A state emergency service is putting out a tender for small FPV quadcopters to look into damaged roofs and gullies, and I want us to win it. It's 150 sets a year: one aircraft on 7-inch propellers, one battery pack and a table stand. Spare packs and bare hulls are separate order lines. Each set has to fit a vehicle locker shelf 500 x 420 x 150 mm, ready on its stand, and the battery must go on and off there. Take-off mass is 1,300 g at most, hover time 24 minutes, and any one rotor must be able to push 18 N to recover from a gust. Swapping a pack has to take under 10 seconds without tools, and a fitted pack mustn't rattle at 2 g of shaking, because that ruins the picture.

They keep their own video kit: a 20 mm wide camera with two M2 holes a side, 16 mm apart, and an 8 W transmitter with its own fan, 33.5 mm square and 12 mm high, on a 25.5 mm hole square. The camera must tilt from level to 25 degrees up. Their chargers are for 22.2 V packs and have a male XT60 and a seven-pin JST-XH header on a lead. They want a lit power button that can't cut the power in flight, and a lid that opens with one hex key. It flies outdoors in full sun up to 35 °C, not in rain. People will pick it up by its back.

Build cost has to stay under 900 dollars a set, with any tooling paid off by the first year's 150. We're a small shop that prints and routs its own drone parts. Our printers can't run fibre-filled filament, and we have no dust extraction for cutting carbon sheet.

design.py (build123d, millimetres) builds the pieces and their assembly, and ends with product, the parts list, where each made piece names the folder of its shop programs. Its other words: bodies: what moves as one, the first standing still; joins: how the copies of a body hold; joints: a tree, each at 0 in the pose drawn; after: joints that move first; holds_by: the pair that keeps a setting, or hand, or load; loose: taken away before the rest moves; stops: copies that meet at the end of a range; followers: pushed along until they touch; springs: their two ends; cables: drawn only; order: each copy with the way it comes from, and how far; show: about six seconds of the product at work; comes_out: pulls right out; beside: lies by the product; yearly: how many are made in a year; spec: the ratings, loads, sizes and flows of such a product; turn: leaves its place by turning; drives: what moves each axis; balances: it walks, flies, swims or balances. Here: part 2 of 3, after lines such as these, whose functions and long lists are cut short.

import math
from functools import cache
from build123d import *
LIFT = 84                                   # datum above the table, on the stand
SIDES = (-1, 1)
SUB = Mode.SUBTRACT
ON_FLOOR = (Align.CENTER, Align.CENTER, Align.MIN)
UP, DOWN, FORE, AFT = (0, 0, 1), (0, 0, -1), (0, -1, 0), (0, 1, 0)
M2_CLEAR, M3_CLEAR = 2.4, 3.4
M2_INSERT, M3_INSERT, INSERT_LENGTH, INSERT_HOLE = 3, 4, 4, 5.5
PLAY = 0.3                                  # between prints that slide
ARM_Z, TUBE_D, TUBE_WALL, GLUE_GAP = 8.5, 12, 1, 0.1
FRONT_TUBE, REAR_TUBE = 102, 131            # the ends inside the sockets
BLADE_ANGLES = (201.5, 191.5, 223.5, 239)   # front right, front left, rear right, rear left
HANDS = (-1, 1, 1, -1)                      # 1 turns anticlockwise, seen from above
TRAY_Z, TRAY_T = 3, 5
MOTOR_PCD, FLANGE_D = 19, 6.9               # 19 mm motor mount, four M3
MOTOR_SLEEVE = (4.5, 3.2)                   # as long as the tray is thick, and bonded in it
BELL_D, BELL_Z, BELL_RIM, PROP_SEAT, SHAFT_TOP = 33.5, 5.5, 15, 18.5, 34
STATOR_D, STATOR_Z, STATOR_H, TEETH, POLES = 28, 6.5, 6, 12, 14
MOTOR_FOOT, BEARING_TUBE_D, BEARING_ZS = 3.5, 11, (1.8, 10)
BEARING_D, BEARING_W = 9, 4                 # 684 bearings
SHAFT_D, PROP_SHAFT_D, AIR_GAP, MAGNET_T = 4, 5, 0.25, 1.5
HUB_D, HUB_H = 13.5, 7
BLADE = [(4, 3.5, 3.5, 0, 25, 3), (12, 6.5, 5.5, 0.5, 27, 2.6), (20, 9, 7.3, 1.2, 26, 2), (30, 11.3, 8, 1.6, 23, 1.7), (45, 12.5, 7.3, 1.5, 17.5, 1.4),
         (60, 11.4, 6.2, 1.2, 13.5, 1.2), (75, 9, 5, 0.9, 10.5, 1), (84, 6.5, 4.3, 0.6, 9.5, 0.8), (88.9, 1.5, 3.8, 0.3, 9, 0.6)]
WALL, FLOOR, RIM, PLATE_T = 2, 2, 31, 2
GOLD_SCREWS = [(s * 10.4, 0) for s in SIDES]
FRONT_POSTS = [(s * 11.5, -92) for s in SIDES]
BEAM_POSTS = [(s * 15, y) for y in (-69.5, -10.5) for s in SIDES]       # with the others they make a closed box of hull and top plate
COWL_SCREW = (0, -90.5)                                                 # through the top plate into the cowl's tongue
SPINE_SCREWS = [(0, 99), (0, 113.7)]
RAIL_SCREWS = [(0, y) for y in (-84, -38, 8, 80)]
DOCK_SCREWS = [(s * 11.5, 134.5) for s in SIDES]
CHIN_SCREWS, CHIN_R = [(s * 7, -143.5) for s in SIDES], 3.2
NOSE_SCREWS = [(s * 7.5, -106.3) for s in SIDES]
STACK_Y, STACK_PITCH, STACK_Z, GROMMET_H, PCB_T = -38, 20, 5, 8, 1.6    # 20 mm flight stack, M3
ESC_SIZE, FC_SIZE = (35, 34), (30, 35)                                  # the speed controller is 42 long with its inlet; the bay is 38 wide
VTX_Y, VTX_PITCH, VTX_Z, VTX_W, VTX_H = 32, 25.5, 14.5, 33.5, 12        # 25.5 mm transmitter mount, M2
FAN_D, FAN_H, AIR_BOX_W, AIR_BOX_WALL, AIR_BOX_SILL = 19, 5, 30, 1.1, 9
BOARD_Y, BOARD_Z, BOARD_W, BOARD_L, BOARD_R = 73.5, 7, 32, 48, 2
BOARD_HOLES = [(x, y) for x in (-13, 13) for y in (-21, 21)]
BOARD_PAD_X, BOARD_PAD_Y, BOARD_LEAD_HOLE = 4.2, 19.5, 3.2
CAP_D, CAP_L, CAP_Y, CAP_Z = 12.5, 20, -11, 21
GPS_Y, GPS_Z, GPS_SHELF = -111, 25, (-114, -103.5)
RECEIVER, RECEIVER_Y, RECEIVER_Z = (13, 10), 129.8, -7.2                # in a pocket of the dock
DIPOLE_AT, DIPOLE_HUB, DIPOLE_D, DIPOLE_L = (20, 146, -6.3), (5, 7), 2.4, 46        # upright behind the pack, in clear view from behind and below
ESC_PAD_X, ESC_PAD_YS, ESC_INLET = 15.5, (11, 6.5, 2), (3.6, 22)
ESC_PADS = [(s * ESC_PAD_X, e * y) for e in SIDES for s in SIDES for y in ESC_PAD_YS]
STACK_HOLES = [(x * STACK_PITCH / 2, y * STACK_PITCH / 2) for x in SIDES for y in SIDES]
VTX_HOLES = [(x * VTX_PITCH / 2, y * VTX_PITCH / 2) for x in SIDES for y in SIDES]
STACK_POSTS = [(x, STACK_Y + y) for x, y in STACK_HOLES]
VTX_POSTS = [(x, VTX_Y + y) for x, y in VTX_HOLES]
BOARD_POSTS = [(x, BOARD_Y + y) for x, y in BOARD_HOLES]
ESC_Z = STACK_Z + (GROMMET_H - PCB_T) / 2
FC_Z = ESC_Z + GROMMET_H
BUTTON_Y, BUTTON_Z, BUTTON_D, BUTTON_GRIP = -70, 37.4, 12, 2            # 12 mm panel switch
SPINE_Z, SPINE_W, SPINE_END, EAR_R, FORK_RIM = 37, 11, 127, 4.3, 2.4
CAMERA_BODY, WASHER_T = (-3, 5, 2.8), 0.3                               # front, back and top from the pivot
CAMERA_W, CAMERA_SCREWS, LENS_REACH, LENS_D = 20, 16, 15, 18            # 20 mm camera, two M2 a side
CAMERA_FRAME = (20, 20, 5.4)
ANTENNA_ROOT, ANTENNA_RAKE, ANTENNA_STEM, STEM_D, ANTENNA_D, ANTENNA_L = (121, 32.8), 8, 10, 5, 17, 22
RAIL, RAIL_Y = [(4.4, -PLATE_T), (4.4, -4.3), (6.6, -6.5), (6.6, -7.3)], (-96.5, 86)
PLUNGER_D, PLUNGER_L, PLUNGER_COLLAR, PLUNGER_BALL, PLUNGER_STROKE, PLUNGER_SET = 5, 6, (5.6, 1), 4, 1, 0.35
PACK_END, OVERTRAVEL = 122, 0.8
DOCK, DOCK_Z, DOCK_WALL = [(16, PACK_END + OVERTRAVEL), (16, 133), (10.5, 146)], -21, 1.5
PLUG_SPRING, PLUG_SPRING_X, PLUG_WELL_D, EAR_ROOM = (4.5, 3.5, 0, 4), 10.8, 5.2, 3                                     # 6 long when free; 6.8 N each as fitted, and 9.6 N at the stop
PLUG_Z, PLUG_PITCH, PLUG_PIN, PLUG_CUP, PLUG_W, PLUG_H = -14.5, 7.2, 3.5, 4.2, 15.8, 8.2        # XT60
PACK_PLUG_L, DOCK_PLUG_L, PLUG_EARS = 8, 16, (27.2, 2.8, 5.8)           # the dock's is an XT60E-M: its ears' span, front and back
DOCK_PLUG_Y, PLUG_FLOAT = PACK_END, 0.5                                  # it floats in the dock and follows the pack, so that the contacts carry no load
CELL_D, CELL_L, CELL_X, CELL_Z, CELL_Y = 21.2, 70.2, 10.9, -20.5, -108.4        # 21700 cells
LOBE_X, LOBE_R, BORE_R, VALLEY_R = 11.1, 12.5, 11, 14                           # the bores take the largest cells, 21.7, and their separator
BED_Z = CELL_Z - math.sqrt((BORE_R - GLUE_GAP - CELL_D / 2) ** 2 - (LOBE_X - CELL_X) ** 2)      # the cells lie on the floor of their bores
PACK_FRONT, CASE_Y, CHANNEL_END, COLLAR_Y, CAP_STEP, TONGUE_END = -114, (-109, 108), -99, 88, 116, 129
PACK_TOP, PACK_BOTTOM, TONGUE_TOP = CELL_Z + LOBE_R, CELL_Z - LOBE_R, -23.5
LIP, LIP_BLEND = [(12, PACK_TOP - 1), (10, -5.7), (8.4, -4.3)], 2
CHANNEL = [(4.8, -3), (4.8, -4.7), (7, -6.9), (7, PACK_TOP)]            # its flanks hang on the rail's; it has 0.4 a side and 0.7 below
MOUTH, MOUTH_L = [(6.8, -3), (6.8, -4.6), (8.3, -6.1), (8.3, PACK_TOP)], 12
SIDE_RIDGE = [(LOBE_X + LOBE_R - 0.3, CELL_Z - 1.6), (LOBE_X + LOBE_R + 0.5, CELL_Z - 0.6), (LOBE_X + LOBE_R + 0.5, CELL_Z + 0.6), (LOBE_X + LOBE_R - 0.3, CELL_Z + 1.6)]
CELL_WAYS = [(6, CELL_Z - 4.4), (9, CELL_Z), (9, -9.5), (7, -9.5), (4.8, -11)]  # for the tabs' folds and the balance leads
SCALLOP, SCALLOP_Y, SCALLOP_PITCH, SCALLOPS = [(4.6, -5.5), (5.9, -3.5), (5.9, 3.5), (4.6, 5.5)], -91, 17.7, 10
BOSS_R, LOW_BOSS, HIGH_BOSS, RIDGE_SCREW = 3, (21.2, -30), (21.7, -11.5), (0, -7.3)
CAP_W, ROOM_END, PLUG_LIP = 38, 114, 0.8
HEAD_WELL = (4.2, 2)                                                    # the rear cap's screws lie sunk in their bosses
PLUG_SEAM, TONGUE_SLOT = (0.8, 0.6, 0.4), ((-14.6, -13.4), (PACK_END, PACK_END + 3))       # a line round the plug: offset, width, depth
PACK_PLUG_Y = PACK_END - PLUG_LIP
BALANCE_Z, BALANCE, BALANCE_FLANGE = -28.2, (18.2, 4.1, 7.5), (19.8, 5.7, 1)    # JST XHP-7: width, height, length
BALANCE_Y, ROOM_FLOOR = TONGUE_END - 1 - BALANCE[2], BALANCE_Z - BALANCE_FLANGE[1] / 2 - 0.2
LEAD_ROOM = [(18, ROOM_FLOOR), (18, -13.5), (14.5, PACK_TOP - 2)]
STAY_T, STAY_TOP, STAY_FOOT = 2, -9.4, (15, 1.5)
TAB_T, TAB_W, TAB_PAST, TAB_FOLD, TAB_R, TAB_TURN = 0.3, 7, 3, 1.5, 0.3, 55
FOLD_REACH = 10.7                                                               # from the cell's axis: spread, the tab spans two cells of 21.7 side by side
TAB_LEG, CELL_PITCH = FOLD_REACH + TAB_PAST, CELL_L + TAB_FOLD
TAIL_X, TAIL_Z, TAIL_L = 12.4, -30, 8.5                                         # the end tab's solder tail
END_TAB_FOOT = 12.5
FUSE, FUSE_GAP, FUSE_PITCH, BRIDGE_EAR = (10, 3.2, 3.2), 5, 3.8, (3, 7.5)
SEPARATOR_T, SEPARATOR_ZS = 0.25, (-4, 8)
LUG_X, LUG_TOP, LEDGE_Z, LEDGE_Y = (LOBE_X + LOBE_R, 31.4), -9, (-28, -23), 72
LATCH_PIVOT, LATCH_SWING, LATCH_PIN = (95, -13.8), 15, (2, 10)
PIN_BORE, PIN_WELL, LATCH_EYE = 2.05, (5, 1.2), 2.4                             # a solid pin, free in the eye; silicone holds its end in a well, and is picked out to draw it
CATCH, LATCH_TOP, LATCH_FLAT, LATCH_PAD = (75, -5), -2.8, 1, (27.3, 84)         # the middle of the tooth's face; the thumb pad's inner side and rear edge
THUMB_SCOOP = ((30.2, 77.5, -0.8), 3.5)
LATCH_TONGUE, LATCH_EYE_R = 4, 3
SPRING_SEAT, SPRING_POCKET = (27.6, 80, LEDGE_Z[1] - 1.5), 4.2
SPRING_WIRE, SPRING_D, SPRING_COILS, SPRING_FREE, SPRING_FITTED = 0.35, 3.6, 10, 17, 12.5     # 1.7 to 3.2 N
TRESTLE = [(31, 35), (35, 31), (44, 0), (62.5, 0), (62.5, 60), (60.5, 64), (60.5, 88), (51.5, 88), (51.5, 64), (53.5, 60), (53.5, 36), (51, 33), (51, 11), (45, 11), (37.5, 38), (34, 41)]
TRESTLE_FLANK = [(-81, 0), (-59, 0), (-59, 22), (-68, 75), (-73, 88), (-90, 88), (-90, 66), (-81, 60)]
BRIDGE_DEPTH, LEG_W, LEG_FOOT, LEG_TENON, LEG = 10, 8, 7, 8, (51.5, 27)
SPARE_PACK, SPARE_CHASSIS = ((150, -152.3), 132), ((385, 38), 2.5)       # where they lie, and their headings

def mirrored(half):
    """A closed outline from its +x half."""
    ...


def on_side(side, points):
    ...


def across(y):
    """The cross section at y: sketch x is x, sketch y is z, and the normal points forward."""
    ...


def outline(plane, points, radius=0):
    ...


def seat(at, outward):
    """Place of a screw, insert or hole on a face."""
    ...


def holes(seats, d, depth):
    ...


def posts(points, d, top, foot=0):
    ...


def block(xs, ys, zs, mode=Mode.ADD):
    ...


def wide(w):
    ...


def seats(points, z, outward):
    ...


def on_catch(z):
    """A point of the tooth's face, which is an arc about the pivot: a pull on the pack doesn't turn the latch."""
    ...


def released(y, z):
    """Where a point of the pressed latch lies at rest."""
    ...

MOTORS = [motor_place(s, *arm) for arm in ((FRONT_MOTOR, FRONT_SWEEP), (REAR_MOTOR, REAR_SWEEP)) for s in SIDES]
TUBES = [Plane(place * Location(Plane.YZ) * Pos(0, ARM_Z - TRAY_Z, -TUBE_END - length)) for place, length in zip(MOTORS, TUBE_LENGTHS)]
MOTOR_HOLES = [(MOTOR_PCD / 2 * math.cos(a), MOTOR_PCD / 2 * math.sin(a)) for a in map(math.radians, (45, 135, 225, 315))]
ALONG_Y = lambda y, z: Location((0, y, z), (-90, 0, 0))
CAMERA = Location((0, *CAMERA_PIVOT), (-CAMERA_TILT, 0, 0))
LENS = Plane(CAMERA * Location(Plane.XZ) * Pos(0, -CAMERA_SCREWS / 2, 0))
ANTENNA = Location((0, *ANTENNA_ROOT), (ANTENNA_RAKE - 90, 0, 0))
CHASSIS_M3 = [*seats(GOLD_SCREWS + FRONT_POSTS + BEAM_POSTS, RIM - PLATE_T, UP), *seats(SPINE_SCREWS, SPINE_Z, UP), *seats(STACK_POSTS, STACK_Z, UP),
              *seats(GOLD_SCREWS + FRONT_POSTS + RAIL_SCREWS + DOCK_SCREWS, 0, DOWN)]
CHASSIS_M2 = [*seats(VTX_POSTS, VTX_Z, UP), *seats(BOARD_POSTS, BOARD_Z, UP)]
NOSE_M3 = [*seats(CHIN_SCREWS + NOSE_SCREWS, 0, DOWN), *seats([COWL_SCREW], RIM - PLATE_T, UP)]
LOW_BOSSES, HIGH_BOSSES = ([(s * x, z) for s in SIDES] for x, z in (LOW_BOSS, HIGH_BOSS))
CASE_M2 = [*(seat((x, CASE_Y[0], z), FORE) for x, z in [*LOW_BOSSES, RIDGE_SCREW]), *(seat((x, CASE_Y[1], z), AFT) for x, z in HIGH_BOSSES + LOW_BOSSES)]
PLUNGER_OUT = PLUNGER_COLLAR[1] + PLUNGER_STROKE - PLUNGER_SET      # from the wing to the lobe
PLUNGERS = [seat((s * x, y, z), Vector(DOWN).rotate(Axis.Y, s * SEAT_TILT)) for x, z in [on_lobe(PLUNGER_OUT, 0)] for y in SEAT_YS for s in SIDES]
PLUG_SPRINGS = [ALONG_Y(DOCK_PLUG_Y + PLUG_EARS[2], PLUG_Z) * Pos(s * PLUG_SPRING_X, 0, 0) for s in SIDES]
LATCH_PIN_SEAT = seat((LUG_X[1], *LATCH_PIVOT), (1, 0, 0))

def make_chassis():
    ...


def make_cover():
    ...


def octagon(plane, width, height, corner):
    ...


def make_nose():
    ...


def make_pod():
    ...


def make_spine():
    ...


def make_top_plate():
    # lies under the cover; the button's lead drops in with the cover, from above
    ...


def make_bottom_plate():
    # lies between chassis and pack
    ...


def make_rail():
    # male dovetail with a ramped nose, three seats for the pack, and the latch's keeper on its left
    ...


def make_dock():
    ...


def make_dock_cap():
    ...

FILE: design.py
def pack_section(y, lips=False):
    """Two lobes round the cells, flat on top, with a valley below."""
    with BuildSketch(across(y)) as sketch:
        with Locations(*[(s * LOBE_X, CELL_Z) for s in SIDES]):
            Circle(LOBE_R)
        Polygon(*mirrored([(LOBE_X, CELL_Z), (LOBE_X, PACK_TOP)]), align=None)
        fillet([v for v in sketch.vertices() if abs(v.X) < 0.01], VALLEY_R)
        if lips:
            Polygon(*mirrored(LIP), align=None)
            fillet([v for v in sketch.vertices() if v.Y > PACK_TOP - 0.5], LIP_BLEND)
    return sketch.sketch


def cell_room(y):
    """The bores, joined by the ways for folds and leads."""
    with BuildSketch(across(y)) as sketch:
        with Locations(*[(s * LOBE_X, CELL_Z) for s in SIDES]):
            Circle(BORE_R)
        Polygon(*mirrored(CELL_WAYS), align=None)
    return sketch.sketch


def bosses(points, y0, y1):
    """Screw bosses along the pack, webbed to the lobes."""
    with BuildSketch(across(y0)) as sketch:
        for x, z in points:
            SlotCenterPoint((x - math.copysign(1.5, x), z - math.copysign(1.5, z - CELL_Z)), (x, z), 2 * BOSS_R)
    extrude(sketch.sketch, y1 - y0, dir=AFT)


@cache
def make_pack_case():
    y0, y1 = CASE_Y
    with BuildPart() as part:
        extrude(pack_section(y0, lips=True), COLLAR_Y - y0, dir=AFT)
        extrude(pack_section(COLLAR_Y), y1 - COLLAR_Y, dir=AFT)
        extrude(outline(Plane.YZ, [(COLLAR_Y, PACK_TOP), (COLLAR_Y - 5, PACK_TOP + 5), (COLLAR_Y, PACK_TOP + 5)]), 13, both=True, mode=SUB)
        # female rail: dovetail channel with a flared mouth, a dirt groove and scalloped lips
        extrude(outline(across(CHANNEL_END), mirrored(CHANNEL)), COLLAR_Y - CHANNEL_END, dir=AFT, mode=SUB)
        loft([outline(across(COLLAR_Y - MOUTH_L), mirrored(CHANNEL)), outline(across(COLLAR_Y), mirrored(MOUTH))], ruled=True, mode=SUB)
        extrude(outline(across(CHANNEL_END), mirrored([(1.2, PACK_TOP - 1.4), (4.5, PACK_TOP)])), COLLAR_Y - CHANNEL_END, dir=AFT, mode=SUB)
        with BuildSketch(Plane.XY.offset(PACK_TOP + 1)):
            with Locations(*[(0, SCALLOP_Y + k * SCALLOP_PITCH) for k in range(SCALLOPS)]):
                Polygon(*mirrored(SCALLOP), align=None)
        extrude(amount=5, mode=SUB)
        # a ridge along each flank, and the caps' bosses
        for s, end in zip(SIDES, (y1, LEDGE_Y)):
            extrude(outline(across(y0), on_side(s, SIDE_RIDGE)), end - y0, dir=AFT)
        bosses(LOW_BOSSES, y0, y0 + 12)
        with Locations(*[seat((x, y0 + 12, z), AFT) for x, z in LOW_BOSSES]):
            Cone(BOSS_R, 0.5, 4, align=ON_FLOOR)
        bosses(HIGH_BOSSES, COLLAR_Y, y1)
        bosses(LOW_BOSSES, y1 - 12, y1)
        # latch lug with its ledge, cheek and spring seat
        lug = [(19, COLLAR_Y), (LUG_X[1], COLLAR_Y), (LUG_X[1], COLLAR_Y + 10), (LUG_X[0], y1), (19, y1)]
        extrude(outline(Plane.XY.offset(LEDGE_Z[0]), lug), LUG_TOP - LEDGE_Z[0], dir=UP)
        block((18, LUG_X[1]), (LEDGE_Y, COLLAR_Y), LEDGE_Z)
        block((19, LUG_X[0]), (LEDGE_Y, COLLAR_Y), (LEDGE_Z[1], -13))
        for z, rise in ((LUG_TOP, -2), (LEDGE_Z[0], 2)):
            extrude(outline(across(LEDGE_Y), [(LUG_X[1] - 2, z), (LUG_X[1], z + rise), (LUG_X[1], z)]), 40, dir=AFT, mode=SUB)
        holes([seat((*SPRING_SEAT[:2], LEDGE_Z[1]), UP)], SPRING_POCKET, LEDGE_Z[1] - SPRING_SEAT[2])
        # fork for the latch's tongue, whose roof is its upper stop
        (y, z), r = LATCH_PIVOT, LATCH_EYE_R + PLAY
        block((LUG_X[0], LUG_X[0] + LATCH_TONGUE + 2 * PLAY), (COLLAR_Y, y + r), (z - r - 2, z + r), SUB)
        holes([LATCH_PIN_SEAT], PIN_BORE, LATCH_PIN[1])
        holes([LATCH_PIN_SEAT], *PIN_WELL)
        extrude(cell_room(y0), y1 - y0, dir=AFT, mode=SUB)
        holes(CASE_M2, M2_INSERT, INSERT_HOLE + 1.5)
    return part.part


def make_pack_front_cap():
    with BuildPart() as part:
        extrude(pack_section(PACK_FRONT, lips=True), CASE_Y[0] - PACK_FRONT, dir=AFT)
        bosses(LOW_BOSSES, PACK_FRONT, CASE_Y[0])
        # room for the fuses
        block(wide(FUSE[0] + 3), (CELL_Y - TAB_T - FUSE[2] - 0.5, CASE_Y[0]), (BED_Z - TAB_W / 2 - 1.5, BED_Z + TAB_W / 2 + 1.5), SUB)
        holes([seat((x, PACK_FRONT, z), FORE) for x, z in [*LOW_BOSSES, RIDGE_SCREW]], M2_CLEAR, CASE_Y[0] - PACK_FRONT)
    return part.part


def make_pack_rear_cap():
    y0, (width, height, thick) = CASE_Y[1], BALANCE_FLANGE
    about_socket = lambda h: (BALANCE_Z - h / 2, BALANCE_Z + h / 2)
    with BuildPart() as part:
        # the lobes run on between two flat sides, and their chamfered end leads in under the rail's seats
        with BuildSketch(across(y0)):
            with Locations(*[(s * LOBE_X, CELL_Z) for s in SIDES]):
                Circle(LOBE_R)
            Polygon(*mirrored([(LOBE_X, CELL_Z), (LOBE_X, PACK_TOP)]), align=None)
            Polygon(*mirrored([(CAP_W / 2, PACK_BOTTOM), (CAP_W / 2, CELL_Z)]), align=None)
            Polygon(*mirrored([(CAP_W / 2, PACK_BOTTOM), (CAP_W / 2, 0)]), align=None, mode=Mode.INTERSECT)
        extrude(amount=y0 - PACK_END)
        chamfer(part.edges().group_by(Axis.Y)[-1].filter_by_position(Axis.Z, CELL_Z + LOBE_R / 2, 0), 0.8)
        extrude(pack_section(y0), CAP_STEP - y0, dir=AFT)
        block(wide(2 * LOW_BOSS[0]), (y0, TONGUE_END), (PACK_BOTTOM, TONGUE_TOP))
        bosses(HIGH_BOSSES, y0, CAP_STEP)
        with Locations(*[seat((x, y0, z), AFT) for x, z in LOW_BOSSES]):
            Cylinder(BOSS_R, TONGUE_END - y0, align=ON_FLOOR)
        # room for the leads, and a slot for the stay's tip
        extrude(outline(across(y0), mirrored(LEAD_ROOM)), ROOM_END - y0, dir=AFT, mode=SUB)
        block(wide(STAY_T + PLAY), (y0, ROOM_END), (PLUG_Z, STAY_TOP + 0.2), SUB)
        # plug and balance socket come from inside, with their leads on, each against a lip
        block(wide(PLUG_W + PLAY), (y0, PACK_PLUG_Y), (PLUG_Z - (PLUG_H + PLAY) / 2, PLUG_Z + (PLUG_H + PLAY) / 2), SUB)
        extrude(plug_nose(Plane(ALONG_Y(PACK_PLUG_Y, PLUG_Z)), PLAY / 2), PLUG_LIP, dir=AFT, mode=SUB)
        block(wide(width + 0.4), (y0, BALANCE_Y + thick), about_socket(height + 0.4), SUB)
        block(wide(BALANCE[0] + PLAY), (y0, TONGUE_END), about_socket(BALANCE[1] + PLAY), SUB)
        block(wide(width + 0.6), (BALANCE_Y + 2 * thick, TONGUE_END), about_socket(height + 0.6), SUB)       # takes a JST B7B-XH header's 19.9 x 5.75 shroud
        holes([seat((x, y0, z), FORE) for x, z in HIGH_BOSSES], M2_CLEAR, CAP_STEP - y0)
        holes([seat((x, y0, z), FORE) for x, z in LOW_BOSSES], M2_CLEAR, TONGUE_END - y0)
        holes([seat((x, y, z), AFT) for points, y in ((HIGH_BOSSES, CAP_STEP), (LOW_BOSSES, TONGUE_END)) for x, z in points], *HEAD_WELL)
        # the line round the plug, and the slot in the tongue
        gap, line, deep = PLUG_SEAM
        with BuildSketch(across(PACK_END)), Locations((0, PLUG_Z)):
            RectangleRounded(PLUG_W + 2 * (gap + line), PLUG_H + 2 * (gap + line), 1 + line)
            RectangleRounded(PLUG_W + 2 * gap, PLUG_H + 2 * gap, 1, mode=SUB)
        extrude(amount=deep, mode=SUB)
        block(*TONGUE_SLOT, (TONGUE_TOP - 1, TONGUE_TOP), SUB)
    return part.part


def make_plug_stay():
    # Stands on the case's end and takes the mating push: its web backs the plug and parts the two poles, its foot backs the balance socket
    y0, z0 = CASE_Y[1], ROOM_FLOOR + 0.1
    with BuildPart() as part:
        block(wide(STAY_T), (y0, PACK_PLUG_Y - PACK_PLUG_L), (z0, STAY_TOP))
        block(wide(STAY_FOOT[0]), (y0, BALANCE_Y), (z0, z0 + STAY_FOOT[1]))
    return part.part


def make_latch():
    x0, x1, y1 = LUG_X[0] + PLAY, LUG_X[1], COLLAR_Y - 0.2
    (y, z), r, (pad_x, pad_y) = LATCH_PIVOT, LATCH_EYE_R, LATCH_PAD
    tip, chin = on_catch(LATCH_TOP), on_catch(LUG_TOP)
    with BuildPart() as part:
        # its underside lands flat on the ledge
        with BuildSketch(Plane.YZ.offset(x0)) as flank:
            with BuildLine():
                Polyline(chin, released(LEDGE_Y + 3, LEDGE_Z[1]), released(y1 - 0.1, LEDGE_Z[1]), (y1 - 0.4, z), (y1, LUG_TOP), (pad_y, LATCH_TOP), tip)
                ThreePointArc(tip, CATCH, chin)
            make_face()
            fillet(flank.vertices().sort_by(Axis.Y)[:2], 0.8)
        extrude(amount=x1 - x0, dir=(1, 0, 0))
        # the tooth's ramp, which the keeper rides over; the thumb pad with its scoop stands outboard of the keeper
        with Locations(THUMB_SCOOP[0]):
            Sphere(THUMB_SCOOP[1], mode=SUB)
        extrude(outline(Plane.YZ.offset(x0), [(tip[0] + LATCH_FLAT, LATCH_TOP), (y1, LUG_TOP), (y1, LATCH_TOP)]), pad_x - x0, dir=(1, 0, 0), mode=SUB)
        extrude(outline(across(LEDGE_Y), [(x1 - 1.2, LATCH_TOP), (x1, LATCH_TOP - 1.2), (x1, LATCH_TOP)]), y1 - LEDGE_Y, dir=AFT, mode=SUB)
        extrude(outline(Plane.XY, [(x1 - 3, LEDGE_Y), (x1, LEDGE_Y + 4), (x1, LEDGE_Y)]), 25, dir=DOWN, mode=SUB)
        # tongue with its eye, and the spring's pocket, flared for the swing
        with BuildSketch(Plane.YZ.offset(x0)):
            Polygon((y1 - 3, z - r), (y, z - r), (y, z + r), (COLLAR_Y + 1, z + r + PLAY), (y1 - 3, z + r + PLAY), align=None)
            with Locations(LATCH_PIVOT):
                Circle(r)
                Circle(LATCH_EYE / 2, mode=SUB)
        extrude(amount=LATCH_TONGUE)
        with Locations(*[Location((*SPRING_SEAT[:2], SPRING_SEAT[2] + SPRING_FITTED), (lean, 0, 0)) for lean in (0, -LATCH_SWING)]):
            Cylinder(SPRING_POCKET / 2, SPRING_FITTED, align=(Align.CENTER, Align.CENTER, Align.MAX), mode=SUB)
    return part.part


def make_latch_spring():
    with BuildPart() as part:
        Cylinder(SPRING_D / 2, SPRING_FITTED, align=ON_FLOOR)
        Cylinder(SPRING_D / 2 - SPRING_WIRE, SPRING_FITTED, align=ON_FLOOR, mode=SUB)
    return part.part


def make_series_tab():
    # a strip welded to two cells and folded between them, with the fold on +x
    with BuildPart() as part:
        with BuildSketch(Plane.XZ) as sketch:
            Rectangle(TAB_LEG, TAB_FOLD, align=(Align.MAX, Align.MIN))
            fillet(sketch.vertices().group_by(Axis.X)[-1], TAB_R + TAB_T)
            with Locations((-TAB_T, TAB_T)):
                Rectangle(TAB_LEG, TAB_FOLD - 2 * TAB_T, align=(Align.MAX, Align.MIN), mode=SUB)
            fillet([v for v in sketch.vertices() if abs(v.X + TAB_T) < 0.01], TAB_R)
        extrude(amount=TAB_W / 2, both=True)
    return part.part


def make_bridge_tab():
    # Two of them and the fuses between join the columns of cells at the front; the ear takes a balance lead
    x, y = BRIDGE_EAR
    with BuildPart() as part:
        with BuildSketch() as sketch:
            Polygon((FUSE_GAP / 2, -TAB_W / 2), (CELL_X + TAB_PAST, -TAB_W / 2), (CELL_X + TAB_PAST, TAB_W / 2), (x + 3.5, TAB_W / 2), (x + 2, y + 1), (FUSE_GAP / 2, y + 1), align=None)
            fillet(sketch.vertices(), 0.8)
        extrude(amount=TAB_T)
    return part.part


def make_end_tab():
    # The output lead is soldered to its tail, 15 mm from the welds, before the foot is welded to the cell
    with BuildPart() as part:
        with BuildSketch(Plane.XZ) as sketch:
            Polygon((-END_TAB_FOOT, 0), (0, 0), (0, TAIL_L), (-TAB_T, TAIL_L), (-TAB_T, TAB_T), (-END_TAB_FOOT, TAB_T), align=None)
            fillet(sketch.vertices().sort_by_distance((0, 0, 0))[0], TAB_R + TAB_T)
            fillet(sketch.vertices().sort_by_distance((-TAB_T, TAB_T, 0))[0], TAB_R)
        extrude(amount=TAB_W / 2, both=True)
    return part.part


def make_stand_trestle():
    front, back = TRESTLE_FLANK[0][0], TRESTLE_FLANK[1][0]
    with BuildPart() as part:
        extrude(outline(across(front - 10), mirrored(TRESTLE), 1.5), 30, dir=AFT)
        extrude(outline(Plane.YZ, TRESTLE_FLANK), 70, both=True, mode=Mode.INTERSECT)
        block(wide(2 * LEG[0] - 1), (front + BRIDGE_DEPTH, back), (12, 45), SUB)
        # beds of the front arms; mortises for the legs
        holes([Pos(0, 0, LIFT) * tube.offset(60).location for tube in TUBES[:2]], TUBE_D, 40)
        for s in SIDES:
            block((s * (LEG[0] - LEG_W / 2 - GLUE_GAP), s * (LEG[0] + LEG_W / 2 + GLUE_GAP)), (back - LEG_TENON - 0.5, back), (2 - GLUE_GAP, LEG_FOOT + GLUE_GAP), SUB)
    return part.part


def make_stand_leg():
    # a post under the rear arm
    y, half, back, top = LEG[1], LEG_W / 2, TRESTLE_FLANK[1][0], LIFT + ARM_Z - TUBE_D / 2
    with BuildPart() as part:
        flank = [(back, 0), (y + half, 0), (y + half, top), (y - half, top), (y - half, LEG_FOOT + 5), (y - half - 5, LEG_FOOT), (back, LEG_FOOT)]
        extrude(outline(Plane.YZ, flank), half, both=True)
        block(wide(LEG_W), (back - LEG_TENON, back), (2, LEG_FOOT))
        extrude(outline(Plane.XY.offset(LEG_FOOT + 8), mirrored([(2.5, y - half), (1, y - half + 1.2)])), top - LEG_FOOT - 14, dir=UP, mode=SUB)
    return part.part


def make_power_board():
    with BuildPart() as part:
        with BuildSketch():
            RectangleRounded(BOARD_W, BOARD_L, BOARD_R)
            with Locations(*BOARD_HOLES):
                Circle(1.1, mode=SUB)
            with GridLocations(2 * BOARD_PAD_X, 2 * BOARD_PAD_Y, 2, 2):
                Circle(BOARD_LEAD_HOLE / 2, mode=SUB)
        extrude(amount=PCB_T)
    return part.part


# Bought units

def turned(profile):
    with BuildPart() as part:
        revolve(outline(Plane.XZ, profile), Axis.Z)
    return part.part


def ring(outer, inner, z0, z1):
    return turned([(inner / 2, z0), (outer / 2, z0), (outer / 2, z1), (inner / 2, z1)])


def make_arm(length):
    return ring(TUBE_D, TUBE_D - 2 * TUBE_WALL, 0, length)


def make_motor_base():
    top = BEARING_ZS[1] + BEARING_W
    with BuildPart() as part:
        with BuildSketch():
            Circle(7.5)
            for turn in (45, -45):
                SlotCenterToCenter(MOTOR_PCD, 6.5, rotation=turn)
        extrude(amount=MOTOR_FOOT)
        Cylinder(BEARING_TUBE_D / 2, top, align=ON_FLOOR)
        Cylinder(BEARING_TUBE_D / 2 + 0.8, STATOR_Z, align=ON_FLOOR)
        holes([seat((0, 0, top), UP)], 7.6, top)
        holes([seat((0, 0, top), UP)], BEARING_D, BEARING_W)
        holes([seat((0, 0, 0), DOWN)], BEARING_D, BEARING_ZS[0] + BEARING_W)
        holes(seats(MOTOR_HOLES, 0, DOWN), 3, MOTOR_FOOT)
    return part.part


def make_motor_stator():
    with BuildPart() as part:
        with BuildSketch(Plane.XY.offset(STATOR_Z)):
            Circle(STATOR_D / 2)
            Circle(STATOR_D / 2 - 1, mode=SUB)
            with PolarLocations(STATOR_D / 2, TEETH, 180 / TEETH):
                Rectangle(4, 1.6, mode=SUB)
            with PolarLocations(10.2, TEETH):
                Rectangle(6.6, 2)
            Circle(7.2)
            Circle(BEARING_TUBE_D / 2, mode=SUB)
        extrude(amount=STATOR_H)
    return part.part


def make_motor_winding():
    middle = STATOR_Z + STATOR_H / 2
    with BuildPart() as part:
        with BuildSketch(Plane.YZ.offset(7.6).shift_origin((7.6, 0, middle)), mode=Mode.PRIVATE) as root:
            RectangleRounded(3.6, STATOR_H + 2.6, 1.6)
        with BuildSketch(Plane.YZ.offset(12.6).shift_origin((12.6, 0, middle)), mode=Mode.PRIVATE) as tip:
            RectangleRounded(5.4, STATOR_H + 3.4, 2.4)
        with BuildPart(mode=Mode.PRIVATE) as coil:
            loft([root.sketch, tip.sketch])
            block((7, 14), wide(2), (STATOR_Z, STATOR_Z + STATOR_H), SUB)
        with PolarLocations(0, TEETH):
            add(coil.part)
        revolve(outline(Plane.XZ, [(7, STATOR_Z - 1.5), (8.4, STATOR_Z - 1.5), (8.4, STATOR_Z - 0.4), (7, STATOR_Z - 0.4)]), Axis.Z)
    return part.part


def make_motor_bell():
    r, inner = BELL_D / 2, STATOR_D / 2 + AIR_GAP + MAGNET_T
    with BuildPart() as part:
        revolve(outline(Plane.XZ, [(inner, BELL_Z), (r, BELL_Z), (r, BELL_RIM - 0.8), (r - 0.8, BELL_RIM), (r - 2, BELL_RIM + 0.6), (6, PROP_SEAT - 1), (6, PROP_SEAT),
                                   (PROP_SHAFT_D / 2, PROP_SEAT), (PROP_SHAFT_D / 2, BELL_RIM), (4, BELL_RIM), (6, BELL_RIM + 0.8), (r - 3, BELL_RIM - 0.4), (inner, BELL_RIM - 1.5)]), Axis.Z)
        # windows between spokes that meet in pairs at the rim
        with BuildSketch(Plane.XY.offset(BELL_RIM - 2)):
            Circle(r - 1.8)
            Circle(6.3, mode=SUB)
            with PolarLocations(0, 4):
                for s in SIDES:
                    Polygon((4, s * 3.4), (r, s * -0.5), (r, s * 1), (4, s * 4.9), align=None, mode=SUB)
        extrude(amount=6, mode=SUB)
    return part.part


def make_motor_magnets():
    inner = STATOR_D / 2 + AIR_GAP
    with BuildPart() as part:
        with BuildSketch(Plane.XY.offset(STATOR_Z - 0.5)):
            Circle(inner + MAGNET_T)
            Circle(inner, mode=SUB)
            with PolarLocations(inner, POLES):
                Rectangle(2 * MAGNET_T - 0.5, 1.2, mode=SUB)
        extrude(amount=STATOR_H + 1)
    return part.part

def make_motor_shaft():
    # hollow, M5 above the bell; the retaining screw and its washer are drawn as its foot
    low, high, r = BEARING_ZS[0], BEARING_ZS[1] + BEARING_W, PROP_SHAFT_D / 2
    return turned([(0, low - 1.6), (2.8, low - 1.6), (2.8, low), (SHAFT_D / 2, low), (SHAFT_D / 2, high), (2.8, high), (3.6, BELL_RIM - 0.5), (3.6, BELL_RIM), (r, BELL_RIM),
                   (r, SHAFT_TOP - 0.5), (r - 0.5, SHAFT_TOP), (1.1, SHAFT_TOP), (1.1, 8), (0, 8)])


def blade_section(hand, radius, lead, trail, rise, angle, thick):
    chord = hand * (lead + trail) / math.cos(math.radians(angle))
    plane = Plane.YZ.offset(radius) * Pos(hand * (lead - trail) / 2, HUB_H / 2 + rise - thick / 3) * Rot(0, 0, hand * angle)
    with BuildSketch(Plane(plane)) as sketch:
        with BuildLine():
            nose, tail = (chord / 2, 0), (-chord / 2, 0)
            Spline(nose, (0.2 * chord, 0.8 * thick), tail, tangents=((-0.3 * hand, 1), (-hand, -1.8 * thick / abs(chord))), tangent_scalars=(0.5, 1))
            Spline(nose, (0.2 * chord, -0.2 * thick), tail)
        make_face()
    return sketch.sketch


def make_propeller(hand):
    with BuildPart() as part:
        with BuildPart(mode=Mode.PRIVATE) as blade:
            loft([blade_section(hand, *row) for row in BLADE])
        Cylinder(HUB_D / 2, HUB_H, align=ON_FLOOR)
        with PolarLocations(0, 3):
            add(blade.part)
        holes([seat((0, 0, HUB_H), UP)], 5.05, HUB_H)
    return part.part


def make_propeller_nut():
    with BuildPart() as part:
        revolve(outline(Plane.XZ, [(0, 0), (5.7, 0), (5.7, 0.8), (3.9, 1.9), (3.9, 6), (3.2, 7), (0, 7)]), Axis.Z)
        with BuildSketch():
            RegularPolygon(4, 6, major_radius=False)
        extrude(amount=4.8)
        holes([seat((0, 0, 7), UP)], 5, 7)
    return part.part


def make_speed_controller():
    with BuildPart() as part:
        with BuildSketch():
            RectangleRounded(*ESC_SIZE, 3)
            with Locations((0, 20)):
                RectangleRounded(15, 10, 1)
            with Locations(*STACK_HOLES):
                Circle(2, mode=SUB)
        extrude(amount=PCB_T)
        for z in (-0.5, PCB_T + 0.5):
            with Locations((0, 0, z)), GridLocations(4, 4, 6, 2):
                Box(3.3, 3.3, 1)
        with Locations(*[(x, y, PCB_T) for x, y in ESC_PADS]):
            Box(4, 2.6, 0.4, align=ON_FLOOR)
        with Locations(*[(s * ESC_INLET[0], ESC_INLET[1], PCB_T) for s in SIDES]):
            Box(5.5, 5.5, 0.4, align=ON_FLOOR)
        block(wide(10), (-ESC_SIZE[1] / 2, 4.5 - ESC_SIZE[1] / 2), (PCB_T, PCB_T + 3))
    return part.part


def make_flight_controller():
    with BuildPart() as part:
        with BuildSketch():
            RectangleRounded(*FC_SIZE, 3)
            with Locations(*STACK_HOLES):
                Circle(2, mode=SUB)
        extrude(amount=PCB_T)
        with Locations((-2, 0, PCB_T)):
            Box(10, 10, 1.4, align=ON_FLOOR)
        with Locations((-11, 3, PCB_T), (-11, -3, PCB_T)):
            Box(3.5, 3.5, 1.2, align=ON_FLOOR)
        block((FC_SIZE[0] / 2 - 7.2, FC_SIZE[0] / 2), wide(9), (PCB_T, PCB_T + 3.2))
        for x, end, w in ((0, -1, 10), (-8.7, -1, 6), (-8, 1, 8), (0, 1, 5), (8, 1, 6)):
            with Locations((x, end * (FC_SIZE[1] / 2 - 2.2), PCB_T)):
                Box(w, 4.4, 3, align=ON_FLOOR)
    return part.part


def make_grommet():
    low, high = (GROMMET_H - PCB_T) / 2, (GROMMET_H + PCB_T) / 2
    return turned([(1.5, 0), (2.7, 0), (2.7, low), (2, low), (2, high), (2.7, high), (2.7, GROMMET_H), (1.5, GROMMET_H)])


def make_capacitor():
    with BuildPart() as part:
        Cylinder(CAP_D / 2, CAP_L, align=ON_FLOOR)
        fillet(part.edges().filter_by(GeomType.CIRCLE), 0.6)
    return part.part


def make_transmitter():
    with BuildPart() as part:
        with BuildSketch():
            RectangleRounded(VTX_W, VTX_W, 3)
            with Locations(*VTX_HOLES):
                Circle(1.1, mode=SUB)
        extrude(amount=VTX_H)
        # fin passages from end to end, and the fan in their middle, drawn at rest
        with Locations((0, 0, 0.6)), GridLocations(2.4, 1, 8, 1):
            Box(1.6, VTX_W, FAN_H - 0.6, align=ON_FLOOR, mode=SUB)
        holes([seat((0, 0, 0), DOWN)], FAN_D, FAN_H)
        posts([(0, 0)], 8, FAN_H, 0.6)
        with Locations((0, 0, 1)), PolarLocations(6.2, 7):
            Box(5.4, 0.6, FAN_H - 1.6, align=ON_FLOOR)
        # sockets for the flight controller's and the camera's leads in front and the coax behind; card slot
        with Locations(*[(s * 5, -VTX_W / 2, VTX_H - 2.5) for s in SIDES]):
            Box(7, 1, 2.6, mode=SUB)
        holes([seat((0, VTX_W / 2, VTX_H - 4.5), AFT)], 3, 0.5)
        block((-VTX_W / 2, -VTX_W / 2 + 6), wide(11.2), (2.8, 4.2), SUB)
    return part.part


def make_satellite_module():
    # a board with its ceramic patch, and its socket at the rear edge
    with BuildPart() as part:
        Box(18, 15, 2, align=ON_FLOOR)
        with Locations((0, -1.6, 0)):
            Box(11.8, 11.8, 6, align=ON_FLOOR)
        block(wide(6), (4.7, 7.5), (2, 4.5))
    return part.part


def make_receiver():
    # a board with its socket at the front edge, and a U.FL jack at the middle of the left edge
    with BuildPart() as part:
        Box(*RECEIVER, 1, align=ON_FLOOR)
        block(wide(6), (-RECEIVER[1] / 2, 3 - RECEIVER[1] / 2), (1, 4.5))
        block((-5, 0), (-1, 4), (1, 2))
        posts([(RECEIVER[0] / 2 - 1.5, 0)], 2, 2.5)
    return part.part


def make_dipole():
    (hub_d, hub_l), r, half = DIPOLE_HUB, DIPOLE_D / 2, DIPOLE_L / 2
    upper = [(hub_d / 2, hub_l / 2), (r, hub_l / 2), (r, half - 0.5), (r - 0.5, half), (0, half)]
    return turned([*upper, *((x, -z) for x, z in reversed(upper))])


def make_plug_spring():
    # drawn as it is squeezed in the dock
    return ring(*PLUG_SPRING)


def make_latch_pin():
    with BuildPart() as part:
        Cylinder(LATCH_PIN[0] / 2, LATCH_PIN[1], align=ON_FLOOR)
        chamfer(part.edges().filter_by(GeomType.CIRCLE), 0.2)
    return part.part


def make_camera():
    axis = Plane.XZ.shift_origin((0, 0, -CAMERA_SCREWS / 2))
    with BuildPart() as part:
        front, back, top = CAMERA_BODY
        with BuildSketch(axis.offset(-back)):
            RectangleRounded(CAMERA_W, CAMERA_SCREWS + 2 * top, 1)
        extrude(amount=back - front)
        with Locations(axis.location):
            Cylinder(7.5, LENS_REACH - 3, align=ON_FLOOR)
        with Locations(axis.offset(LENS_REACH - 3.5).location):
            Cylinder(LENS_D / 2, 3, align=ON_FLOOR)
        extrude(octagon(axis.offset(LENS_REACH - 3.5), *CAMERA_FRAME), 2, dir=axis.z_dir)
        holes([axis.offset(LENS_REACH).location], 15, 1.5)
        holes([axis.offset(LENS_REACH).location], 16.6, 0.9)
        block(wide(7), (back - 0.5, back), (-CAMERA_SCREWS / 2 - 1.5, -CAMERA_SCREWS / 2 + 1.5), SUB)       # the lead's socket
        holes([seat((s * CAMERA_W / 2, 0, z), (s, 0, 0)) for s in SIDES for z in (0, -CAMERA_SCREWS)], 2, 4)
    return part.part


def make_lens():
    with BuildPart() as part:
        with BuildSketch(Plane.XZ):
            with BuildLine():
                Polyline((0, 1.8), (0, 0), (7.5, 0), (7.5, 0.5))
                RadiusArc((7.5, 0.5), (0, 1.8), -22.3)
            make_face()
        revolve(axis=Axis.Z)
    return part.part


def make_antenna_stem():
    return turned([(0, 0), (STEM_D / 2, 0), (STEM_D / 2, ANTENNA_STEM), (0, ANTENNA_STEM)])


def make_antenna_cap():
    r = ANTENNA_D / 2
    with BuildPart() as part:
        revolve(outline(Plane.XZ, [(0, 0), (r - 1.5, 0), (r - 0.6, 6), (r, 7), (r, ANTENNA_L), (0, ANTENNA_L)]), Axis.Z)
        fillet(part.edges().group_by(Axis.Z)[-1], 3)
        fillet(part.edges().group_by(Axis.Z)[0], 1.5)
    return part.part


def make_button():
    with BuildPart() as part:
        revolve(outline(Plane.XZ, [(0, -15), (5, -15), (5, -10), (BUTTON_D / 2, -10), (BUTTON_D / 2, 0), (6.5, 0), (6.5, 0.8), (5.8, 1.4), (4.8, 1.4), (4.8, 0.4), (3.7, 0.4), (3.7, 1.4), (0, 1.4)]), Axis.Z)
        with Locations((0, 0, -16)), GridLocations(5, 4, 2, 2):
            Box(2, 0.5, 3)
    return part.part


def make_nut(flats, d, height):
    with BuildPart() as part:
        with BuildSketch():
            RegularPolygon(flats / 2, 6, major_radius=False)
            Circle(d / 2, mode=SUB)
        extrude(amount=height)
    return part.part


PLUG_POLES = [(s * PLUG_PITCH / 2, 0) for s in SIDES]


def plug_nose(plane, grow=0):
    """The XT60's keyed nose: one lobe square, the other bevelled."""
    x, y = 6.8 + grow, 3.2 + grow
    return outline(plane, [(-x, -y + 2), (-x + 2, -y), (x, -y), (x, y), (-x + 2, y), (-x, y - 2)])


def make_pack_plug():
    # XT60 female, along z from its mating shoulder
    with BuildPart() as part:
        block(wide(PLUG_W), wide(PLUG_H), (-PACK_PLUG_L, 0))
        extrude(plug_nose(Plane.XY), 7.5, dir=UP)
        chamfer(part.edges().group_by(Axis.Z)[-1], 0.6)
        for s in SIDES:
            block(wide(1.4), (s * 1.5, s * 4), (0, 8), SUB)
        holes(seats(PLUG_POLES, 7.5, UP), PLUG_CUP, 15.5)
    return part.part


def plug_contact(profile, cup, open_side):
    """Its solder cup is half open, so that the lead is laid in from the side."""
    with BuildPart() as part:
        revolve(outline(Plane.XZ, profile), Axis.Z)
        block(wide(PLUG_CUP), (0, open_side * PLUG_CUP), cup, SUB)
    return part.part


def make_pack_contact():
    bore, r = PLUG_PIN / 2, PLUG_CUP / 2
    return plug_contact([(0, -8.3), (bore, -8.3), (bore, -12), (r, -12), (r, 7), (bore, 7), (bore, 0), (0, 0)], (-12, -8.3), 1)


def make_dock_plug():
    # XT60E-M, along z from its mouth
    span, front, back = PLUG_EARS
    with BuildPart() as part:
        block(wide(PLUG_W), wide(PLUG_H), (0, DOCK_PLUG_L))
        with BuildSketch(Plane.XY.offset(front)):
            RectangleRounded(span, PLUG_H, 2)
            with GridLocations(20.8, 1, 2, 1):
                Circle(1.35, mode=SUB)
        extrude(amount=back - front)
        extrude(plug_nose(Plane.XY, 0.1), 7.6, dir=UP, mode=SUB)
        loft([plug_nose(Plane.XY, 0.5), plug_nose(Plane.XY.offset(0.6), 0.1)], ruled=True, mode=SUB)
        holes(seats(PLUG_POLES, DOCK_PLUG_L, UP), PLUG_CUP, DOCK_PLUG_L)
    return part.part


def make_dock_contact():
    pin, r = PLUG_PIN / 2, PLUG_CUP / 2
    return plug_contact([(0, 1), (pin - 0.6, 1), (pin, 2), (pin, 7.6), (r, 7.6), (r, 20.5), (pin, 20.5), (pin, 16.5), (0, 16.5)], (16.5, 20.5), -1)


def make_balance_socket():
    # along z from the face that the leads enter; its live contacts are female, and lie deep in their cavities
    with BuildPart() as part:
        Box(*BALANCE, align=ON_FLOOR)
        Box(*BALANCE_FLANGE, align=ON_FLOOR)
        with Locations((0, 0, BALANCE[2])), GridLocations(2.5, 1, 7, 1):
            Box(1.1, 1.1, 10, mode=SUB)
    return part.part


def make_fuse():
    with BuildPart() as part:
        Box(*FUSE, align=ON_FLOOR)
    return part.part


def make_cell():
    return turned([(0, 0), (CELL_D / 2, 0), (CELL_D / 2, CELL_L - 0.3), (4.5, CELL_L - 0.3), (4.5, CELL_L), (0, CELL_L)])


def make_separator():
    with BuildPart() as part:
        block((CELL_X - CELL_D / 2 - SEPARATOR_T, CELL_X - CELL_D / 2), (CELL_Y, CELL_Y + 2 * CELL_PITCH + CELL_L), [BED_Z + z for z in SEPARATOR_ZS])
    return part.part


def make_screw(d, length, head):
    """head: ISO 4762 "cap", ISO 7380 "button" or ISO 10642 "sunk"."""
    r, tip = d / 2, [(0, -length), (d / 2 - 0.12 * d, -length), (d / 2, 0.12 * d - length)]
    top, key = {"cap": (d, {2: 1.5, 3: 2.5}[d]), "button": (1.65, 2), "sunk": (0, 2)}[head]
    cap = {2: 1.9, 3: 2.75}[d]
    with BuildPart() as part:
        with BuildSketch(Plane.XZ):
            with BuildLine():
                if head == "button":
                    Polyline((1.3, top), (0, top), *tip, (r, 0), (2.85, 0), (2.85, 0.3))
                    RadiusArc((2.85, 0.3), (1.3, top), -2.6)
                else:
                    rim = [(r, 0), (cap, 0), (cap, 0.9 * d), (cap - 0.1 * d, d)] if head == "cap" else [(r, -1.86), (3.36, 0)]
                    Polyline(*tip, *rim, (0, top), close=True)
            make_face()
        revolve(axis=Axis.Z)
        with BuildSketch(Plane.XY.offset(top)):
            RegularPolygon(key / 2, 6, major_radius=False)
        extrude(amount=-0.4 * d, mode=SUB)
    return part.part


def make_motor_screw():
    with BuildPart() as part:
        add(make_screw(3, 8, "button"))
        Cylinder(FLANGE_D / 2, 0.4, align=ON_FLOOR)
    return part.part


def make_plunger():
    # along z from its collar's seat; its spring is inside
    (collar, thick), r = PLUNGER_COLLAR, PLUNGER_BALL / 2 + 0.05
    foot = thick - PLUNGER_L
    return turned([(0, foot), (PLUNGER_D / 2 - 0.3, foot), (PLUNGER_D / 2, foot + 0.3), (PLUNGER_D / 2, 0), (collar / 2, 0), (collar / 2, thick), (r, thick), (r, foot + 0.5), (0, foot + 0.5)])


def make_plunger_ball():
    with BuildPart() as part:
        Sphere(PLUNGER_BALL / 2)
    return part.part


# Places
AIR = Pos(0, 0, LIFT)
PACKS = [AIR, Location((*SPARE_PACK[0], -PACK_BOTTOM), (0, 0, SPARE_PACK[1]))]
PODS = [AIR * place for place in MOTORS]
ROTORS = [Location((*tuple(pod.position)[:2], LIFT + TRAY_Z), (0, 0, angle)) for pod, angle in zip(PODS, BLADE_ANGLES)]
# the right column's plus ends point forward and the left column's aft; cells are counted from the pack's minus
CELLS = [*(seat((-CELL_X, CELL_Y + k * CELL_PITCH + CELL_L, BED_Z), FORE) for k in (2, 1, 0)), *(seat((CELL_X, CELL_Y + k * CELL_PITCH, BED_Z), AFT) for k in (0, 1, 2))]
CELLS_END = CELL_Y + 2 * CELL_PITCH + CELL_L
FOLD_WAYS = {s: (-s * math.cos(math.radians(TAB_TURN)), 0, math.sin(math.radians(TAB_TURN))) for s in SIDES}
SERIES_TABS = [Location(Plane((s * CELL_X, CELL_Y + k * CELL_PITCH + CELL_L, BED_Z), FOLD_WAYS[s], AFT)) * Pos(FOLD_REACH, 0, 0) for s, k in ((-1, 1), (-1, 0), (1, 0), (1, 1))]
END_TABS = [Location(Plane((s * TAIL_X, CELLS_END, TAIL_Z), DOWN, AFT)) for s in SIDES]
BRIDGE_TABS = [Location(Plane((0, CELL_Y - TAB_T, BED_Z), (-1, 0, 0), AFT)), Location(Plane((0, CELL_Y, BED_Z), (1, 0, 0), FORE))]
FUSES = [Location(Plane((0, CELL_Y - TAB_T, BED_Z + s * FUSE_PITCH / 2), (1, 0, 0), FORE)) for s in SIDES]
CAMERA_SEATS = [CAMERA * seat((s * (CAMERA_W / 2 + 2), 0, z), (s, 0, 0)) for z in (0, -CAMERA_SCREWS) for s in SIDES]

if __name__ == "__main__":
    chassis, pod, front_arm, rear_arm, leg = make_chassis(), make_pod(), make_arm(FRONT_TUBE), make_arm(REAR_TUBE), make_stand_leg()
    base, stator, winding, bell, magnets, shaft = make_motor_base(), make_motor_stator(), make_motor_winding(), make_motor_bell(), make_motor_magnets(), make_motor_shaft()
    outer_ring, inner_ring = ring(BEARING_D, 5.7, 0, BEARING_W), ring(5.6, SHAFT_D, 0, BEARING_W)
    cw, ccw, nut, grommet = make_propeller(-1), make_propeller(1), make_propeller_nut(), make_grommet()
    case, front_cap, rear_cap, stay, latch, spring = make_pack_case(), make_pack_front_cap(), make_pack_rear_cap(), make_plug_stay(), make_latch(), make_latch_spring()
    latch_pin, plunger, ball, fuse, plug_spring, sleeve = make_latch_pin(), make_plunger(), make_plunger_ball(), make_fuse(), make_plug_spring(), ring(*MOTOR_SLEEVE, 0, TRAY_T)
    cell, insulator, series_tab, bridge_tab, end_tab = make_cell(), ring(20.5, 11, CELL_L - 0.3, CELL_L - 0.05), make_series_tab(), make_bridge_tab(), make_end_tab()
    pack_plug, pack_contact, dock_contact, balance_socket, separator = make_pack_plug(), make_pack_contact(), make_dock_contact(), make_balance_socket(), make_separator()
    insert3, insert2 = ring(M3_INSERT, 3, -INSERT_LENGTH, 0), ring(M2_INSERT, 2, -INSERT_LENGTH, 0)
    m3x6, m3x14, m3x25 = (make_screw(3, length, "button") for length in (6, 14, 25))
    m2x5, m2x10, m2x16, m2x25 = (make_screw(2, length, "cap") for length in (5, 10, 16, 25))
    motor_screw, rail_screw, stack_screw, washer = make_motor_screw(), make_screw(3, 12, "sunk"), make_screw(3, 20, "cap"), ring(5, 2.2, 0, WASHER_T)
    assembly = Compound(children=[
        Pos(0, 0, 0) * make_stand_trestle(),  # Stand trestle-1
        *[Pos(s * LEG[0], 0, 0) * leg for s in SIDES],  # Stand leg
        AIR * chassis,  # Chassis-1
        Location((*SPARE_CHASSIS[0], 0), (0, 0, SPARE_CHASSIS[1])) * chassis,  # Chassis-2
        AIR * make_cover(),  # Top cover-1
        AIR * make_nose(),  # Nose cowl-1
        AIR * Pos(0, 0, SPINE_Z) * make_spine(),  # Spine-1
        AIR * Pos(0, 0, RIM - PLATE_T) * make_top_plate(),  # Top plate-1
        AIR * Pos(0, 0, -PLATE_T) * make_bottom_plate(),  # Bottom plate-1
        AIR * make_rail(),  # Rail-1
        *[AIR * at * plunger for at in PLUNGERS],  # Plunger
        *[AIR * at * Pos(0, 0, PLUNGER_OUT - PLUNGER_BALL / 2) * ball for at in PLUNGERS],  # Plunger ball
        AIR * make_dock(),  # Dock-1
        AIR * make_dock_cap(),  # Dock cap-1
        *[AIR * tube.location * front_arm for tube in TUBES[:2]],  # Front arm
        *[AIR * tube.location * rear_arm for tube in TUBES[2:]],  # Rear arm
        *[place * pod for place in PODS],  # Motor pod
        *[place * Pos(x, y, -TRAY_T) * sleeve for place in PODS for x, y in MOTOR_HOLES],  # Motor sleeve
        *[place * base for place in PODS],  # Motor base
        *[place * stator for place in PODS],  # Motor stator
        *[place * winding for place in PODS],  # Motor winding
        *[place * Pos(0, 0, z) * outer_ring for place in PODS for z in BEARING_ZS],  # Motor bearing outer ring
        *[place * Pos(0, 0, z) * inner_ring for place in ROTORS for z in BEARING_ZS],  # Motor bearing inner ring
        *[place * bell for place in ROTORS],  # Motor bell
        *[place * magnets for place in ROTORS],  # Motor magnets
        *[place * shaft for place in ROTORS],  # Motor shaft
        *[place * Pos(0, 0, PROP_SEAT) * cw for place, hand in zip(ROTORS, HANDS) if hand < 0],  # Propeller CW
        *[place * Pos(0, 0, PROP_SEAT) * ccw for place, hand in zip(ROTORS, HANDS) if hand > 0],  # Propeller CCW
        *[place * Pos(0, 0, PROP_SEAT + HUB_H) * nut for place in ROTORS],  # Propeller nut
        *[place * at * motor_screw for place in PODS for at in seats(MOTOR_HOLES, -TRAY_T, DOWN)],  # Motor screw
        AIR * Pos(0, BOARD_Y, BOARD_Z) * make_power_board(),  # Power board-1
        AIR * Pos(0, STACK_Y, ESC_Z) * make_speed_controller(),  # Speed controller-1
        AIR * Pos(0, STACK_Y, FC_Z) * make_flight_controller(),  # Flight controller-1
        *[AIR * Pos(x, y, STACK_Z + k * GROMMET_H) * grommet for k in (0, 1) for x, y in STACK_POSTS],  # Grommet
        AIR * ALONG_Y(CAP_Y, CAP_Z) * make_capacitor(),  # Capacitor-1
        AIR * Pos(0, VTX_Y, VTX_Z) * make_transmitter(),  # Video transmitter-1
        AIR * Pos(0, RECEIVER_Y, RECEIVER_Z) * make_receiver(),  # Receiver-1
        AIR * Pos(*DIPOLE_AT) * make_dipole(),  # Link dipole-1
        AIR * Pos(0, GPS_Y, GPS_Z) * make_satellite_module(),  # Satellite module-1
        AIR * CAMERA * make_camera(),  # Camera-1
        AIR * LENS.offset(LENS_REACH - 1.5).location * make_lens(),  # Camera lens-1
        AIR * ANTENNA * make_antenna_stem(),  # Antenna stem-1
        AIR * ANTENNA * Pos(0, 0, ANTENNA_STEM) * make_antenna_cap(),  # Antenna cap-1
        AIR * Pos(0, BUTTON_Y, BUTTON_Z) * make_button(),  # Power button-1
        AIR * Pos(0, BUTTON_Y, BUTTON_Z) * ring(9.6, 7.4, 0.4, 1.4),  # Button light ring-1
        AIR * Pos(0, BUTTON_Y, BUTTON_Z - BUTTON_GRIP - 2) * make_nut(14, BUTTON_D, 2),  # Button nut-1
        AIR * ALONG_Y(DOCK_PLUG_Y, PLUG_Z) * make_dock_plug(),  # Dock plug-1
        *[AIR * ALONG_Y(DOCK_PLUG_Y, PLUG_Z) * Pos(*pole) * dock_contact for pole in PLUG_POLES],  # Dock plug contact
        *[AIR * at * plug_spring for at in PLUG_SPRINGS],  # Plug spring
        *[AIR * at * insert3 for at in CHASSIS_M3 + NOSE_M3],  # Insert M3
        *[at * insert2 for at in [*(AIR * at for at in CHASSIS_M2), *(pack * at for pack in PACKS for at in CASE_M2)]],  # Insert M2
        *[AIR * at * m3x14 for at in seats(GOLD_SCREWS, SPINE_Z + PLATE_T, UP)],  # Cover screw
        *[AIR * at * m3x6 for at in seats(CHIN_SCREWS, -PLATE_T, DOWN)],  # Chin screw
        *[AIR * at * m3x6 for at in [*seats(GOLD_SCREWS + FRONT_POSTS + NOSE_SCREWS, -PLATE_T, DOWN), *seats([*FRONT_POSTS, *BEAM_POSTS, COWL_SCREW], RIM, UP), *seats(SPINE_SCREWS, SPINE_Z + PLATE_T, UP)]],  # Plate screw
        *[AIR * at * rail_screw for at in seats(RAIL_SCREWS, RAIL[-1][1] + 0.2, DOWN)],  # Rail screw
        *[AIR * at * m3x25 for at in seats(DOCK_SCREWS, DOCK_Z, DOWN)],  # Dock screw
        *[AIR * at * stack_screw for at in seats(STACK_POSTS, STACK_Z + 2 * GROMMET_H, UP)],  # Stack screw
        *[AIR * at * m2x16 for at in seats(VTX_POSTS, VTX_Z + VTX_H, UP)],  # Transmitter screw
        *[AIR * at * m2x5 for at in seats(BOARD_POSTS, BOARD_Z + PCB_T, UP)],  # Board screw
        *[AIR * at * m2x5 for at in [*CAMERA_SEATS[:2], *(at * Pos(0, 0, WASHER_T) for at in CAMERA_SEATS[2:])]],  # Camera screw
        *[AIR * at * washer for at in CAMERA_SEATS[2:]],  # Camera washer
        *[pack * case for pack in PACKS],  # Pack case
        *[pack * front_cap for pack in PACKS],  # Pack front cap
        *[pack * rear_cap for pack in PACKS],  # Pack rear cap
        *[pack * stay for pack in PACKS],  # Plug stay
        *[pack * latch for pack in PACKS],  # Latch
        *[pack * Pos(*SPRING_SEAT) * spring for pack in PACKS],  # Latch spring
        *[pack * LATCH_PIN_SEAT * Pos(0, 0, -LATCH_PIN[1]) * latch_pin for pack in PACKS],  # Latch pin
        *[pack * at * cell for pack in PACKS for at in CELLS],  # Cell
        *[pack * at * insulator for pack in PACKS for at in CELLS],  # Cell insulator
        *[pack * separator for pack in PACKS],  # Cell separator
        *[pack * at * series_tab for pack in PACKS for at in SERIES_TABS],  # Series tab
        *[pack * at * bridge_tab for pack in PACKS for at in BRIDGE_TABS],  # Bridge tab
        *[pack * at * fuse for pack in PACKS for at in FUSES],  # Fuse
        *[pack * at * end_tab for pack in PACKS for at in END_TABS],  # End tab
        *[pack * ALONG_Y(PACK_PLUG_Y, PLUG_Z) * pack_plug for pack in PACKS],  # Pack plug
        *[pack * ALONG_Y(PACK_PLUG_Y, PLUG_Z) * Pos(*pole) * pack_contact for pack in PACKS for pole in PLUG_POLES],  # Pack plug contact
        *[pack * ALONG_Y(BALANCE_Y, BALANCE_Z) * balance_socket for pack in PACKS],  # Balance socket
        *[pack * seat((x, PACK_FRONT, z), FORE) * m2x10 for pack in PACKS for x, z in [*LOW_BOSSES, RIDGE_SCREW]],  # Front cap screw
        *[pack * seat((x, CAP_STEP - HEAD_WELL[1], z), AFT) * m2x10 for pack in PACKS for x, z in HIGH_BOSSES],  # Rear cap screw
        *[pack * seat((x, TONGUE_END - HEAD_WELL[1], z), AFT) * m2x25 for pack in PACKS for x, z in LOW_BOSSES],  # Tongue screw
    ])


def names(piece, first, last=None):
    return [f"{piece}-{k}" for k in range(first, (last or first) + 1)]


def cable(d, finish, *stations, body="airframe", place=AIR):
    """stations: (point, direction) in the aircraft's frame, with a body's name after them if it is another."""
    turn = Location((0, 0, 0), place.orientation)
    return {"d": d, "finish": f"{finish} rubber", "through": [[(other or [body])[0], list((place * Pos(*at)).position), list((turn * Pos(*way)).position.normalized())] for at, way, *other in stations]}


def harness(*stations):
    """A flat harness, drawn by its supply and return cores."""
    return [cable(0.9, colour, *(((x + s * 0.5, y, z), way) for (x, y, z), way in stations)) for s, colour in zip(SIDES, ("black", "red"))]
